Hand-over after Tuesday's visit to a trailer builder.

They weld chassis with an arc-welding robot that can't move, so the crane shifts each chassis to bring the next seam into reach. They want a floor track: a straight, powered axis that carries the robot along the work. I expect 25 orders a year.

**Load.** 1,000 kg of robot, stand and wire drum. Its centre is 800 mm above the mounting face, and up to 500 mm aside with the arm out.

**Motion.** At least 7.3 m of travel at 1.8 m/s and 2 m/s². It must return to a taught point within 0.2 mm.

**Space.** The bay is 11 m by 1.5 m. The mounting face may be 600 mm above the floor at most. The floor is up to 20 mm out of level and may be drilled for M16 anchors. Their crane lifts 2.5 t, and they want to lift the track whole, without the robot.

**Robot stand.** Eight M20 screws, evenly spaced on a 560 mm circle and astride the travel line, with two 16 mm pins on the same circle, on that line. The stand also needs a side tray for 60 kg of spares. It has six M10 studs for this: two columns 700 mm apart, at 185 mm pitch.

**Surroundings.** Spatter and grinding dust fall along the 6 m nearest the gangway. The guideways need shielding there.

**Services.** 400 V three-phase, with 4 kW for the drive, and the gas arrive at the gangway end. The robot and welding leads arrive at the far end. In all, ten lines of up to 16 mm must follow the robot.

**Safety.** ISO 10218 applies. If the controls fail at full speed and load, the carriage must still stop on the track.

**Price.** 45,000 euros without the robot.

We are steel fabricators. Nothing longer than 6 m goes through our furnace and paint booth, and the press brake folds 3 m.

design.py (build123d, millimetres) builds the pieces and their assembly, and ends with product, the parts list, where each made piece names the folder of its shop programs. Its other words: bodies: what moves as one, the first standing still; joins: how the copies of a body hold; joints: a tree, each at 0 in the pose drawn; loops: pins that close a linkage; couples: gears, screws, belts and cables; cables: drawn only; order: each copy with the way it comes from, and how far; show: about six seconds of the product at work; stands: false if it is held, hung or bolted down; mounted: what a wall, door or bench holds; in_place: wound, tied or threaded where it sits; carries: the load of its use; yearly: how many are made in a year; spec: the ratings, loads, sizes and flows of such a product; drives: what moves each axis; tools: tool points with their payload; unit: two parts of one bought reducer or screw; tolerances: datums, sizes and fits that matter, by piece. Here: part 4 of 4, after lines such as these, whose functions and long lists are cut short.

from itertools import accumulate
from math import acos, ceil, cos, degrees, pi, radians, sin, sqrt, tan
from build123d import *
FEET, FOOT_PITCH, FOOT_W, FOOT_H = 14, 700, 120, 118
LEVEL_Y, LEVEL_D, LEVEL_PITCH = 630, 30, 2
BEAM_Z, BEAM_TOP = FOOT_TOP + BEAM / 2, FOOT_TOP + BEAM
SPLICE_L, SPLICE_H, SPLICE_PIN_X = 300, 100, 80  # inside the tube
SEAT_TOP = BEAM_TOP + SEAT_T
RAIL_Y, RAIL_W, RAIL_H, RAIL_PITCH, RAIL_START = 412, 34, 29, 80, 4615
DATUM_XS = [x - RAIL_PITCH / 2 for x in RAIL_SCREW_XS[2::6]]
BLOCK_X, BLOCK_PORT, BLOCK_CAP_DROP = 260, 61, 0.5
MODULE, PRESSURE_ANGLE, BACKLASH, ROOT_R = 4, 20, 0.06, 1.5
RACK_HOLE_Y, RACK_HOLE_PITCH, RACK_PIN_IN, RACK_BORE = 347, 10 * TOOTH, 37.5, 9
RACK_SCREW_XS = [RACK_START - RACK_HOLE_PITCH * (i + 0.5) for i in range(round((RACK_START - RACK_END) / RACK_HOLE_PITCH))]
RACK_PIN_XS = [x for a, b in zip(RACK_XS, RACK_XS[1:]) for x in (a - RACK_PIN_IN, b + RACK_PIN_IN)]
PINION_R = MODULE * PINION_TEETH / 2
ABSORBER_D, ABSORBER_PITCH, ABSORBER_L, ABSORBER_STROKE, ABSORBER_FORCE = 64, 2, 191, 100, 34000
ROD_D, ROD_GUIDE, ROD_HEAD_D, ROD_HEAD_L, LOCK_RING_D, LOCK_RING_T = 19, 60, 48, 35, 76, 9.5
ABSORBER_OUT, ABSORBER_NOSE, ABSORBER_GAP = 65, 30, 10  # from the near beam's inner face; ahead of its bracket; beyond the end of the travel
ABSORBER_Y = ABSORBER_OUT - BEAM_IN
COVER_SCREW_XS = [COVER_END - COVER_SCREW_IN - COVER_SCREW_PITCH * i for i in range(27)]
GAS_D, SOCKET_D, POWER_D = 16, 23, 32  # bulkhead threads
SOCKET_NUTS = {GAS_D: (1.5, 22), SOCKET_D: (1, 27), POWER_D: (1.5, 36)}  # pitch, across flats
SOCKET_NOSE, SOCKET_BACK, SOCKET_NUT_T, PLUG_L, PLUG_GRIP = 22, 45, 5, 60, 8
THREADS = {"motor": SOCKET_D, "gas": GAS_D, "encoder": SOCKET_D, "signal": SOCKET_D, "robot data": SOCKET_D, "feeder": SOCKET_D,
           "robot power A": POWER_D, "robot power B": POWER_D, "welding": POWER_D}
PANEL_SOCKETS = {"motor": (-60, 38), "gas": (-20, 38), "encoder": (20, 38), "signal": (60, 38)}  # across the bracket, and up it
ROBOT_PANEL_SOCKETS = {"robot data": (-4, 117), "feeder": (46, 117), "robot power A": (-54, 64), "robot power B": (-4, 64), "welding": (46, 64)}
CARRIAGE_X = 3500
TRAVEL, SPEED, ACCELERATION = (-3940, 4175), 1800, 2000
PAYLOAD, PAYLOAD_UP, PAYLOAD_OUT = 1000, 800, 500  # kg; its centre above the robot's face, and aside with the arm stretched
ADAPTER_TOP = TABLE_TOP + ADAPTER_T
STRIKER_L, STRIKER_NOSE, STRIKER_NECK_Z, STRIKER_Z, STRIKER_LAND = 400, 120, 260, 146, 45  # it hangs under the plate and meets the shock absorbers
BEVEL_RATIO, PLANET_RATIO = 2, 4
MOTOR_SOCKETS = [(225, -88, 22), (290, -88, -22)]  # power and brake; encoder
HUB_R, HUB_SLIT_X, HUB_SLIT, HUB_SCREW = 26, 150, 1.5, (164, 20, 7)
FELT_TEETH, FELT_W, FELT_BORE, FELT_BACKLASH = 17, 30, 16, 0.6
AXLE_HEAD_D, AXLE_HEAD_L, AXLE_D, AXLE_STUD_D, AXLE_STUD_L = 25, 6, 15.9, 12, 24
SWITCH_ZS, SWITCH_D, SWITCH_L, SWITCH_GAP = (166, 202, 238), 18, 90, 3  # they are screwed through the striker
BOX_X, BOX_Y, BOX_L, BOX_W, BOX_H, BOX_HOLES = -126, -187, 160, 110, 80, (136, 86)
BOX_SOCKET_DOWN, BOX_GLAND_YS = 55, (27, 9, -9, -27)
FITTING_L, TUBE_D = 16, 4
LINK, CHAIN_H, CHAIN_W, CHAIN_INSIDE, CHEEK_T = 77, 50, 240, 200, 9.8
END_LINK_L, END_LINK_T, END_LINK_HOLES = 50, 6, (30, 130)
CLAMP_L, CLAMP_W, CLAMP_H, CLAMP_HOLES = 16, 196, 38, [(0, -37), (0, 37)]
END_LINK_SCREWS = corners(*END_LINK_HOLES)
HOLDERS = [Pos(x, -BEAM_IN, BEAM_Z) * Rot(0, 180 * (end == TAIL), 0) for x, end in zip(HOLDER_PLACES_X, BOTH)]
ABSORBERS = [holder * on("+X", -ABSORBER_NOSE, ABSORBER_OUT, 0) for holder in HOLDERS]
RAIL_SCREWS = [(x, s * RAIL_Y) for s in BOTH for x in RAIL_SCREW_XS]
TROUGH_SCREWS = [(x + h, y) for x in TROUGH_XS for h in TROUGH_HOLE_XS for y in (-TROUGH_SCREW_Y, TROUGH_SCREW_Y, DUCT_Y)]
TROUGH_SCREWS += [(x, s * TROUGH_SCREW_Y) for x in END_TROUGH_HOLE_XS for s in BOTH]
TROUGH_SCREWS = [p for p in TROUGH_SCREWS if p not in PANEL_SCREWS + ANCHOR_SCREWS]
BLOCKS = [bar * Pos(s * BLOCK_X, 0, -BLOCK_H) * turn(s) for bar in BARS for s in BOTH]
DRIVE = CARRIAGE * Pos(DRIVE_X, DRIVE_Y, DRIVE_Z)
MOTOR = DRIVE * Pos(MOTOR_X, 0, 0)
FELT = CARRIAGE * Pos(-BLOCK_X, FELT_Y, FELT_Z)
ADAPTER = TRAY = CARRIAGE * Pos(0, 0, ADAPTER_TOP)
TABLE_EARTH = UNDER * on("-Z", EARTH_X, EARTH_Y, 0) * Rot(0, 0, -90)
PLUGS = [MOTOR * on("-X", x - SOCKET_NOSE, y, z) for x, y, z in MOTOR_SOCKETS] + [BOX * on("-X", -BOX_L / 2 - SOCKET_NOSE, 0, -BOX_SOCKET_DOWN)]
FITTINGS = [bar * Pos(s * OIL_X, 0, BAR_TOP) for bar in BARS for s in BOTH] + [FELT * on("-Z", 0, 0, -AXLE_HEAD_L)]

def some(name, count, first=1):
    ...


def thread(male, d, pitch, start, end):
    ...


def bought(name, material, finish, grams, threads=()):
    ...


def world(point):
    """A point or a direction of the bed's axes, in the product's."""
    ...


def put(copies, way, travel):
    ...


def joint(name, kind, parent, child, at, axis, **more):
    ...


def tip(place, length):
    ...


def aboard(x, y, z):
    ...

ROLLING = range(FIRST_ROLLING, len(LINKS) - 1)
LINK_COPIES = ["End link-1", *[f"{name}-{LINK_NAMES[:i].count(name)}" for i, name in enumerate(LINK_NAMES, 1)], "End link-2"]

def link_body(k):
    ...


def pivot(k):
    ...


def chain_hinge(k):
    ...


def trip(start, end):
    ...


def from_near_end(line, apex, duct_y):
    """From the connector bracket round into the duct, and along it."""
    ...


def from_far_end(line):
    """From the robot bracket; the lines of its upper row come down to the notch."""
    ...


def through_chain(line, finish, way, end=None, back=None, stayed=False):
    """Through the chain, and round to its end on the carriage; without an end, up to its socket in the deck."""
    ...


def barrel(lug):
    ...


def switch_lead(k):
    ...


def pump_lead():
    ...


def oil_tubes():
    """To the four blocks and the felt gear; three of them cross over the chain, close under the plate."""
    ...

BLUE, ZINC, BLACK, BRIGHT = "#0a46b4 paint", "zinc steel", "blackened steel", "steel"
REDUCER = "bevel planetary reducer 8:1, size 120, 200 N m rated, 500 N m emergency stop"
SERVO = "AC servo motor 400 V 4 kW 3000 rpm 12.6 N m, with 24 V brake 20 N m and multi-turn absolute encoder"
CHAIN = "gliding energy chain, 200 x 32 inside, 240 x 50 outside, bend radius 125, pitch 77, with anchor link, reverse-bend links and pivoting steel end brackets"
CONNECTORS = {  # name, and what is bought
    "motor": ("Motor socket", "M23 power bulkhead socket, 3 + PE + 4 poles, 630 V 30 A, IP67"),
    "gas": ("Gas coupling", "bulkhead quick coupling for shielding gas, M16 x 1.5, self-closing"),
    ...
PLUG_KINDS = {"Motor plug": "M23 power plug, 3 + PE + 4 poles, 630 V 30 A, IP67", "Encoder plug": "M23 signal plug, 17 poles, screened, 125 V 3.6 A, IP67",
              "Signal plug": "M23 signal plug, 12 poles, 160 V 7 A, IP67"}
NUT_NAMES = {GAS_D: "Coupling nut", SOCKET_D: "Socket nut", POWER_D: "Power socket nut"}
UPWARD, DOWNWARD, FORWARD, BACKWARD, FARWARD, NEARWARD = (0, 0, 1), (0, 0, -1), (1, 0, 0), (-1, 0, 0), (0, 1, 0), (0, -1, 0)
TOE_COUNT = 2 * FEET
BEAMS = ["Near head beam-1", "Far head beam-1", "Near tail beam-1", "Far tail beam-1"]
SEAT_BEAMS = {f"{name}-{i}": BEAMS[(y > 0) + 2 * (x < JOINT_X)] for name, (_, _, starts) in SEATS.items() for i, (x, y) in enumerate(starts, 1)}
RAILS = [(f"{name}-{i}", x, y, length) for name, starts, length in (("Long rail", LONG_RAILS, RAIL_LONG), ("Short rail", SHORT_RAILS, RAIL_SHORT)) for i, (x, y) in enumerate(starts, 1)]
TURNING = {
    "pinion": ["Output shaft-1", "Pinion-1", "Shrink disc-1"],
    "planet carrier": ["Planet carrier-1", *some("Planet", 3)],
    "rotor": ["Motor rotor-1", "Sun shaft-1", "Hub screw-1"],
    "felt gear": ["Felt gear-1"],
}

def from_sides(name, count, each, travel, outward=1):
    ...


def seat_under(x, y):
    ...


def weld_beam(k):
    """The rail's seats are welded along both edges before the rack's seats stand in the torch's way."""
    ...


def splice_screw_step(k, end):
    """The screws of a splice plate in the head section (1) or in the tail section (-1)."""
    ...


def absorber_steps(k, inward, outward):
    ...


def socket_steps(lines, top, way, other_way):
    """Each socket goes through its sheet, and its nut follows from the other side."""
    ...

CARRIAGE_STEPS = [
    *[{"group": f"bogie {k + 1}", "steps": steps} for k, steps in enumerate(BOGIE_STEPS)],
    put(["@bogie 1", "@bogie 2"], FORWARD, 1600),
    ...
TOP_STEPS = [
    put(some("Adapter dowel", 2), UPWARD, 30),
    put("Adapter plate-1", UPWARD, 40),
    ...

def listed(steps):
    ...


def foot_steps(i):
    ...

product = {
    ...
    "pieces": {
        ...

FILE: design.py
        "Sun shaft": bought(REDUCER, "steel", BRIGHT, 650, [thread(False, 6, 1, (*HUB_SCREW[:2], -HUB_SLIT / 2), (*HUB_SCREW[:2], -16))]),
        "Motor housing": bought(SERVO, "aluminium", "black paint", 3800, [thread(True, SOCKET_D, 1, (x, y, z), (x - SOCKET_NOSE, y, z)) for x, y, z in MOTOR_SOCKETS]),
        "Motor stator": bought(SERVO, "steel", "copper", 7800),
        **{name: bought(SERVO, "steel", BRIGHT, grams) for name, grams in (("Motor rotor", 5000), ("Motor front bearing", 200), ("Motor rear bearing", 130), ("Motor brake", 2000))},
        "Motor encoder": bought(SERVO, "ABS", "green plastic", 120),
        # separators keep the ten lines in their lanes; they aren't drawn
        **{name: bought(CHAIN, "PA6-GF30", "black plastic", 210) for name in ("Inner link", "Outer link", "Reverse link", "Anchor link")},
        "End link": bought(CHAIN, "steel", BLACK, 1300, [thread(False, 6, 1, (x, y, CHAIN_H / 2), (x, y, CHAIN_H / 2 - END_LINK_T)) for x, y in END_LINK_SCREWS]),
        # its two halves and the rubber inserts that squeeze the lines are one piece
        "Cable clamp": bought("split strain relief block for ten lines", "aluminium", "aluminium", 260, [thread(False, 6, 1, (x, y, 0), (x, y, -CLAMP_H / 2)) for x, y in CLAMP_HOLES]),
        "Proximity switch": bought("inductive safety switch M18, 24 V, 5 mm range, two self-tested outputs (OSSD) that open at the cam, PL d", "brass", "chrome", 110,
                                   [thread(True, SWITCH_D, 1, (0, 0, 0), (0, 0, SWITCH_L - 8))]),
        "Switch nut": bought("sensor nut M18 x 1", "brass", "chrome", 8, [thread(False, SWITCH_D, 1, (0, 0, 0), (0, 0, 4))]),
        **{name: bought(kind, "zinc", "chrome", 5 * THREADS[line], [thread(True, THREADS[line], SOCKET_NUTS[THREADS[line]][0], (0, 0, 0), (0, 0, -SOCKET_NOSE))])
           for line, (name, kind) in CONNECTORS.items()},
        **{NUT_NAMES[d]: bought(f"connector lock nut M{d} x {pitch}", "brass", "chrome", round(0.4 * d), [thread(False, d, pitch, (0, 0, 0), (0, 0, SOCKET_NUT_T))])
           for d, (pitch, _) in SOCKET_NUTS.items()},
        **{name: bought(kind, "zinc", "chrome", 120, [thread(False, SOCKET_D, 1, (0, 0, -PLUG_GRIP), (0, 0, 0))]) for name, kind in PLUG_KINDS.items()},
        "Earth lug": bought("ring terminal M6, 16 mm2, angled", "copper", "tin", 8),
        "Toothed washer": bought("toothed lock washer DIN 6798 A 6.4", "spring steel", ZINC, 0.4),
        "Junction box": bought("sealed junction box 160 x 110 x 80, IP65, for 24 V, with terminals, a 12-pole M23 socket and glands", "aluminium", "light grey paint", 1100,
                               [thread(True, SOCKET_D, 1, (-BOX_L / 2, 0, -BOX_SOCKET_DOWN), (-BOX_L / 2 - SOCKET_NOSE, 0, -BOX_SOCKET_DOWN))]),
        "Lubricator": bought("lubricator pump 24 V 6 W with 250 cm3 cartridge and five-way distributor", "aluminium", "black plastic", 1300),
        "Tube clip": bought("twin clip for 4 mm tubes", "PA6", "black plastic", 3),
        "Motor cable clip": bought("rubber-lined P-clip DIN 3016, 16 x 15", "steel", ZINC, 12),
        "Encoder cable clip": bought("rubber-lined P-clip DIN 3016, 9 x 15", "steel", ZINC, 8),
        "Edge protector": bought("edge protector, PVC on a steel clip, for sheet of 1 to 2 mm, 100 long", "PVC", "black plastic", 7),
        "Port O-ring": {"bought": "ORING 6x2", "finish": "black rubber"},
        "Tube fitting": bought("push-in fitting M6 for 4 mm tube", "brass", "brass", 7, [thread(True, 6, 1, (0, 0, 0), (0, 0, -6))]),
        "Lock nut": bought("thin hexagon nut ISO 8675 M30 x 2", "steel", ZINC, 110, [thread(False, LEVEL_D, LEVEL_PITCH, (0, 0, 0), (0, 0, 15))]),
        # on the carriage every screw that has no lock nut goes in with medium thread lock, named so or not; the earth screw has its toothed washer
        **{name: {"bought": size, "finish": BLACK} for name, size in {
            "Rail screw": "ISO4762 M8x25", "Rack screw": "ISO4762 M8x40", "Stop screw": "ISO4762 M12x70", "Stop plate screw": "ISO10642 M10x20", "Block screw": "ISO4762 M10x40",
            "Bar screw": "ISO4762 M12x35", "Plate screw": "ISO4762 M12x35", "Seat screw": "ISO4762 M10x25", "Reducer screw": "ISO4762 M8x20", "Motor screw": "ISO4762 M8x25",
            "Hub screw": "ISO4762 M6x20", "Mesh screw": "ISO4026 M8x40", "Felt clip": "DIN6799 12",
            "Striker screw": "ISO4762 M10x40", "Adapter screw": "ISO4762 M12x30", "Absorber base screw": "ISO4762 M12x25"}.items()},
        **{name: {"bought": size, "finish": ZINC} for name, size in {
            "Foot screw": "ISO4762 M10x20", "Beam screw": "ISO4762 M10x20", "Splice screw": "ISO10642 M10x25", "Splice dowel": "ISO2338 10x20",
            "Datum pin": "ISO2338 6x16", "Rack dowel": "ISO2338 8x50", "Cam screw": "ISO10642 M6x20", "Cover screw": "ISO7380 M8x12",
            "Pad screw": "ISO7380 M5x8", "Trough screw": "ISO7380 M6x12", "Connector bracket screw": "ISO7380 M6x16", "Earth screw": "ISO7380 M6x12",
            "Saddle screw": "ISO7380 M6x16", "Former screw": "ISO7380 M6x12", "End link screw": "ISO7380 M6x14", "Clamp screw": "ISO4762 M6x45",
            "Anchor screw": "ISO7380 M6x20", "Robot bracket screw": "ISO7380 M6x12", "Striker dowel": "ISO2338 10x30", "Adapter dowel": "ISO2338 16x40",
            "Bar dowel": "ISO2338 10x30", "Plate dowel": "ISO2338 10x30", "Seat washer": "ISO7089 M10", "Mesh block screw": "ISO4762 M8x40",
            "Arm screw": "ISO4762 M8x20", "Axle nut": "ISO7040 M12", "Box screw": "ISO4762 M6x20", "Absorber base dowel": "ISO2338 10x24",
            "Driver screw": "ISO4762 M6x20", "Deck screw, thread lock": "ISO4762 M8x20", "Pointer screw": "ISO7380 M5x16",
            "Tray screw": "ISO4762 M10x25", "Gusset washer": "ISO7089 M8", "Gusset screw": "ISO4762 M8x25", "Gusset nut": "ISO7040 M8",
            "Pointer nut": "ISO7040 M5", "Earth nut": "ISO4032 M6", "Mesh nut": "ISO4032 M8",
            "Guard screw": "ISO7380 M8x12", "Tube clip screw": "ISO7380 M5x16", "Stay screw": "ISO7380 M6x12", "Cable clip screw": "ISO7380 M6x8"}.items()},
    },
    "bodies": {"bed": [], "carriage": [c for c in listed(CARRIAGE_STEPS + TOP_STEPS) if not any(c in copies for copies in TURNING.values())] + LINK_COPIES[-1:],
               **TURNING, **{f"absorber rod {i}": [f"Absorber rod-{i}"] for i in (1, 2)}, **{link_body(k): [LINK_COPIES[k]] for k in ROLLING}},
    "joins": [
        # MAG welds, in stitches along the seats; the beads aren't drawn. A spigot's is a 6 mm fillet that leaves out 30 degrees either side of its top,
        # as the cover's edge lies on the beam 2 mm above it; the lift pulls on the lower side
        *[[f"Foot web-{i}", f"Foot {other}-{i}", "weld"] for i in range(1, FEET + 1) for other in ("sole", "flange")],
        *[[f"Foot end-{i + 1}", f"Foot {other}-{i // 2 + 1}", "weld"] for i in range(TOE_COUNT) for other in ("sole", "flange")],
        *[[f"Toe gusset-{i + 1}", other, "weld"] for i in range(2 * TOE_COUNT) for other in (f"Foot sole-{i // 4 + 1}", f"Foot end-{i // 2 + 1}")],
        *[[f"Lug rib-{i}", f"Lug-{i}", "weld"] for i in range(1, TOE_COUNT + 1)],
        *[[f"Beam cap-{k + 1}", name, "weld"] for k, name in enumerate(BEAMS)],
        *[[f"Lifting spigot-{k + 1}", name, "weld"] for k, name in enumerate(BEAMS)],
        *[[seat_, beam_, "weld"] for seat_, beam_ in SEAT_BEAMS.items()],
        *[[f"Absorber holder-{i}", f"Absorber base-{i}", "weld"] for i in (1, 2)],
        *[[f"Absorber rib-{i + 1}", f"Absorber {other}-{i // 2 + 1}", "weld"] for i in range(4) for other in ("base", "holder")],
        # Dowels are m6 in H7, a light drive fit, and go in with retaining compound; the caps are sold 0.3 oversize. Both are drawn at size
        *[[f"Datum pin-{i + 1}", seat_under(x, RAIL_Y), "press"] for i, x in enumerate(DATUM_XS)],
        *[[f"Rail cap-{i}", rail, "press"] for i, (x, y) in enumerate(RAIL_SCREWS, 1) for rail, start, rail_y, length in RAILS if y == rail_y and 0 < start - x < length],
        *[[f"Rack dowel-{i + 1}", seat_under(x, RACK_HOLE_Y), "press"] for i, x in enumerate(RACK_PIN_XS)],
        *[[f"Splice dowel-{i + 1}", f"Splice plate-{i // 2 + 1}", "press"] for i in range(4)],
        *[[f"Bar dowel-{i + 1}", f"Riser-{i // 2 + 1}", "press"] for i in range(4)],
        *[[f"Plate dowel-{i + 1}", "Riser-2", "press"] for i in range(2)],
        *[[f"Striker dowel-{i + 1}", "Striker-1", "press"] for i in range(2)],
        *[[f"Adapter dowel-{i + 1}", "Carriage plate-1", "press"] for i in range(2)],
        *[[f"Absorber base dowel-{i + 1}", f"Absorber base-{i // 2 + 1}", "press"] for i in range(4)],
        ["Motor rotor-1", "Sun shaft-1", "clamp"],
        ["Pinion-1", "Output shaft-1", "press"],  # both slide on, and become press fits as the disc's screws are tightened
        ["Shrink disc-1", "Pinion-1", "press"],
        *[[f"Edge protector-{i}", sheet, "clamp"] for i, sheet in enumerate(("End trough-1", "End trough-1", "Trough-1"), 1)],
        ["Rating plate-1", "Far head beam-1", "glue"],
        ["Zero mark-1", "Near cover-2", "glue"],
    ],
    "joints": [
        joint("travel", "slide", "bed", "carriage", (CARRIAGE_X, RAIL_Y, SEAT_TOP + RAIL_H), FORWARD, range=[x - CARRIAGE_X for x in TRAVEL]),
        joint("pinion", "hinge", "carriage", "pinion", DRIVE.position, UPWARD),
        joint("planet carrier", "hinge", "carriage", "planet carrier", (DRIVE * Pos(72, 0, 0)).position, FORWARD),
        joint("rotor", "hinge", "carriage", "rotor", MOTOR.position, FORWARD),
        joint("felt gear", "hinge", "carriage", "felt gear", tip(FELT, FELT_W / 2), UPWARD),
        *[joint(f"absorber {i}", "slide", "bed", f"absorber rod {i}", place.position, place.z_axis.direction, range=[0, ABSORBER_STROKE]) for i, place in enumerate(ABSORBERS, 1)],
        *[chain_hinge(k) for k in ROLLING],
    ],
    "loops": [{"between": ["carriage", link_body(ROLLING[-1])], "at": world(pivot(-1)), "axis": world(NEARWARD)}],
    "couples": [  # the reducer's teeth aren't drawn
        {"follows": "pinion", "drive": "travel", "ratio": degrees(1 / PINION_R), "between": ["Pinion-1", "Rack-1"]},
        {"follows": "felt gear", "drive": "travel", "ratio": degrees(2 / (MODULE * FELT_TEETH)), "between": ["Felt gear-1", "Rack-1"]},
        {"follows": "planet carrier", "drive": "pinion", "ratio": BEVEL_RATIO, "between": ["Planet carrier-1", "Output shaft-1"], "unit": True},
        {"follows": "rotor", "drive": "planet carrier", "ratio": PLANET_RATIO, "between": ["Sun shaft-1", "Planet-1"], "unit": True},
    ],
    # 12.6 N m rated and 37.8 at peak, through 8:1 at 93 % on to a radius of 48
    "drives": [{"joint": "travel", "by": ["Motor stator-1", "Motor rotor-1"], "rated": 1950, "peak": 5800, "speed": SPEED, "brake": True}],
    # the robot's face; the tray is parked on it until the robot is fitted
    "tools": [{"on": "Adapter plate-1", "at": world(ADAPTER.position), "payload_kg": PAYLOAD}],
    "carries": [{"on": ["Adapter plate-1"], "newtons": 9.81 * PAYLOAD}],
    # The robot's controller and the welding set stand in cabinets of their own. The track's leads and the gas plug into the connector bracket
    # at the near end, the robot's leads into the robot bracket at the far end. Each circuit is fused in its cabinet.
    # Rails: the seventh-axis amplifier, 3 x 400 V, 9 A rated and 27 A peak; 24 V 1.5 A for the brake; 24 V 1 A for switches and pump; 5 V 0.3 A for the encoder.
    # Motor: the amplifier, and brake: its brake output, by cable 1 (4 x 2.5 + 2 x 1 mm2). Encoder: the amplifier's feedback input, by cable 4 (screened pairs).
    # Earth: the site's conductor has a screw of its own on the connector bracket; cable 3 (16 mm2, tinned braid in a clear sleeve) bonds the carriage to it, past the guide blocks.
    # Home switch: a digital input; pump: a digital output; each overtravel switch: one output to either channel of the controller's stop circuit, which with
    #   its stop button takes the torque off and drops the brake; all by cable 5 (12 x 0.5 mm2, nine in use), the junction box and cables 11 to 14.
    #   Each switch has its own cam and is set 3 mm off it on its thread. The cell's fence guards the stroke.
    # These only pass through, to their sockets in the deck: the shielding gas, by hose 2; the robot's resolver data, by cable 6 (screened pairs); the wire feeder's
    #   42 V and signals, by cable 7 (9 x 1 mm2); the motors of axes 1 to 3, by cable 8 (10 x 2.5 mm2); those of axes 4 to 6 and the brakes, by cable 9 (18 x 1 mm2);
    #   the welding current, 350 A at 60 %, by cable 10 (70 mm2), which returns through the workpiece's own lead.
    # Cables 15 to 19 are the oil tubes, and all are drawn solid
    "cables": [
        through_chain("motor", "black rubber", from_near_end("motor", 4652, 266), tip(PLUGS[0], PLUG_L), -400, stayed=True),
        through_chain("gas", "white plastic", from_near_end("gas", 4625, 240)),
        through_chain("earth", "tin", from_near_end("earth", 4604, 196), barrel(TABLE_EARTH)),
        through_chain("encoder", "black rubber", from_near_end("encoder", 4590, 178), tip(PLUGS[1], PLUG_L), -415, stayed=True),
        through_chain("signal", "grey rubber", from_near_end("signal", 4575, 162), tip(PLUGS[2], PLUG_L), -415),
        *[through_chain(line, "black rubber", from_far_end(line)) for line in ROBOT_PANEL_SOCKETS],
        *[switch_lead(k) for k in range(3)],
        pump_lead(),
        *oil_tubes(),
    ],
    "order": [
        *[{"group": f"foot {i + 1}", "steps": foot_steps(i)} for i in range(FEET)],
        *[{"group": f"lug {i}", "steps": [{"put": [f"Lug-{i}"]}, put(f"Lug rib-{i}", UPWARD, 80)]} for i in range(1, TOE_COUNT + 1)],
        *[weld_beam(k) for k in range(4)],
        {"put": [f"@foot {i + 1}" for i in range(FEET)]},
        put(some("Lock nut", TOE_COUNT), UPWARD, 120),
        put(some("Levelling screw", TOE_COUNT), UPWARD, 120),
        put(["@section 1", "@section 2"], UPWARD, 50),
        # A splice plate is screwed into its head section while its other half can still be held
        *[step for k in (0, 1) for step in (put(f"Splice plate-{k + 1}", BACKWARD, SPLICE_L), splice_screw_step(k, 1))],
        put(["@section 3", "@section 4"], BACKWARD, SPLICE_L),
        *[splice_screw_step(k, -1) for k in (0, 1)],
        *from_sides("Splice dowel", 4, 2, 30, -1),
        put([f"@lug {i}" for i in range(1, TOE_COUNT + 1)], UPWARD, 160),
        put(some("Foot screw", 2 * TOE_COUNT), UPWARD, 30),
        *from_sides("Beam screw", 2 * TOE_COUNT, 2, 30),
        put(some("Datum pin", len(DATUM_XS)), UPWARD, 20),
        *[put(name, UPWARD, 40) for name in ("Long rail-3", "Long rail-4", "Short rail-2", "Short rail-1", "Long rail-1", "Long rail-2")],
        put(some("Rail screw", len(RAIL_SCREWS)), UPWARD, 40),
        put(some("Rail cap", len(RAIL_SCREWS)), UPWARD, 10),
        put("Rack-1", UPWARD, 50),
        put(some("Rack screw", len(RACK_SCREW_XS)), UPWARD, 50),
        put(some("Rack dowel", len(RACK_PIN_XS)), UPWARD, 60),
        put(some("Switch cam", 3), FARWARD, 20),
        put(some("Cam screw", 6), FARWARD, 30),
        *absorber_steps(0, FORWARD, BACKWARD),
        *absorber_steps(1, BACKWARD, FORWARD),
        put("Rating plate-1", NEARWARD, 20),
        {"group": "saddle", "steps": [{"put": ["Chain saddle-1"]}, put(some("Loop former", 2), BACKWARD, 80), *from_sides("Former screw", 4, 2, 20)]},
        {"group": "loop end", "steps": [{"put": ["End trough-1"]}, put("@saddle", UPWARD, 120), *from_sides("Saddle screw", 4, 2, 20)]},
        put([*some("Trough", 4), "@loop end", *some("Cable duct", 4)], UPWARD, 220),
        put(some("Trough screw", len(TROUGH_SCREWS)), UPWARD, 120),
        *[put(f"Edge protector-{i}", way, 15) for i, way in enumerate((UPWARD, UPWARD, BACKWARD), 1)],
        {"group": "connectors", "steps": [{"put": ["Connector bracket-1"]}, *socket_steps(PANEL_SOCKETS, False, FORWARD, BACKWARD),
                                          *[put(name, FORWARD, 20) for name in ("Earth lug-1", "Toothed washer-1", "Earth screw-1", "Toothed washer-3", "Earth screw-3")],
                                          put(some("Earth nut", 2), BACKWARD, 15)]},
        put("@connectors", UPWARD, 120),
        put(some("Connector bracket screw", 2), UPWARD, 120),
        {"group": "robot connectors", "steps": [{"put": ["Robot bracket-1"]}, *socket_steps(ROBOT_PANEL_SOCKETS, False, FORWARD, BACKWARD)]},
        put("@robot connectors", UPWARD, 160),
        put(some("Robot bracket screw", 2), UPWARD, 160),
        {"put": LINK_COPIES, "in_place": "threaded"},  # it comes snapped together, and is unrolled into the trough
        put(some("Anchor screw", 2), UPWARD, 120),
        put("Cable clamp-1", FORWARD, 60),
        *[{"put": screws, "path": [world((-130, 0, 0)), world((0, -300, 0))]} for screws in (some("End link screw", 4), some("Clamp screw", 2))],  # through a former's window
        *CARRIAGE_STEPS,
        put(some("Stop block", 4), UPWARD, 100),
        put(some("Stop screw", 16), UPWARD, 100),
        put(some("Stop plate", 2), FORWARD, 20),
        put(some("Stop plate screw", 4), FORWARD, 30),
        {"group": "far covers 1", "steps": [{"put": ["Far end cover-1"]}, put("Cover pad-1", UPWARD, 10), put(some("Pad screw", 2), UPWARD, 15)]},
        *[{"group": f"far covers {k + 2}", "steps": [{"put": [f"Far cover-{k + 1}"]}, put(some("Cover pad", 6, 6 * k + 2), UPWARD, 10),
                                                    put(some("Pad screw", 12, 12 * k + 3), UPWARD, 15)]} for k in range(2)],
        put([f"@far covers {k}" for k in (1, 2, 3)], FARWARD, 120),
        put(["Near end cover-1", *some("Near cover", 2)], NEARWARD, 120),

        *from_sides("Cover screw", 2 * len(COVER_SCREW_XS), len(COVER_SCREW_XS), 20),
        put("Zero mark-1", UPWARD, 20),
        *TOP_STEPS,
    ],
    "show": trip(CARRIAGE_X, TRAVEL[1]) + trip(TRAVEL[1], TRAVEL[0]),
    "stands": False,
    "mounted": some("Levelling screw", TOE_COUNT),  # an anchor through each ties it to the floor against the robot's moments
    # These dowel holes are reamed through both pieces, once they are aligned and screwed together; so are those of the bought racks
    "tolerances": {"together": [["Bogie bar", "Riser"], *[[name, "Carriage plate"] for name in ("Riser", "Striker", "Adapter plate")], *[["Splice plate", name[:-2]] for name in BEAMS],
                                *[["Absorber base", f"Near {end} beam"] for end in ("head", "tail")]]},
    "spec": {
        "grams": 2300000,
        "size": [1326, 9740, 1045], "volts": 400, "watts": 4000,
        "loads": [  # a runaway on the absorber's bracket and on the striker; the payload in that stop, at 2 g, and with the arm stretched aside
            {"on": "Absorber holder-2", "newtons": ABSORBER_FORCE, "way": world(FORWARD), "at": world((HOLDERS[1] * Pos(0, ABSORBER_OUT, LOCK_RING_D / 2)).position)},
            {"on": "Striker-1", "newtons": ABSORBER_FORCE, "way": world(BACKWARD), "at": world(aboard(STRIKER_NOSE / 2, ABSORBER_Y, BEAM_Z))},
            {"on": "Adapter plate-1", "newtons": 2 * 9.81 * PAYLOAD, "way": world(FORWARD), "at": world(tip(ADAPTER, PAYLOAD_UP))},
            {"on": "Adapter plate-1", "newtons": 9.81 * PAYLOAD, "way": world(DOWNWARD), "at": world(aboard(0, PAYLOAD_OUT, ADAPTER_TOP))},
        ],
        "flows": [{"of": "oil", "bar": 3, "in": world(tip(FITTINGS[k], FITTING_L - 1)), "out": world(out.position), "bore": 2}
                  for k, out in ((0, BLOCKS[0] * Pos(-BLOCK_PORT, 0, RAIL_H + 2)), (4, FELT * Pos(AXLE_D / 2 - 1, 0, FELT_W / 2)))],
    },
}
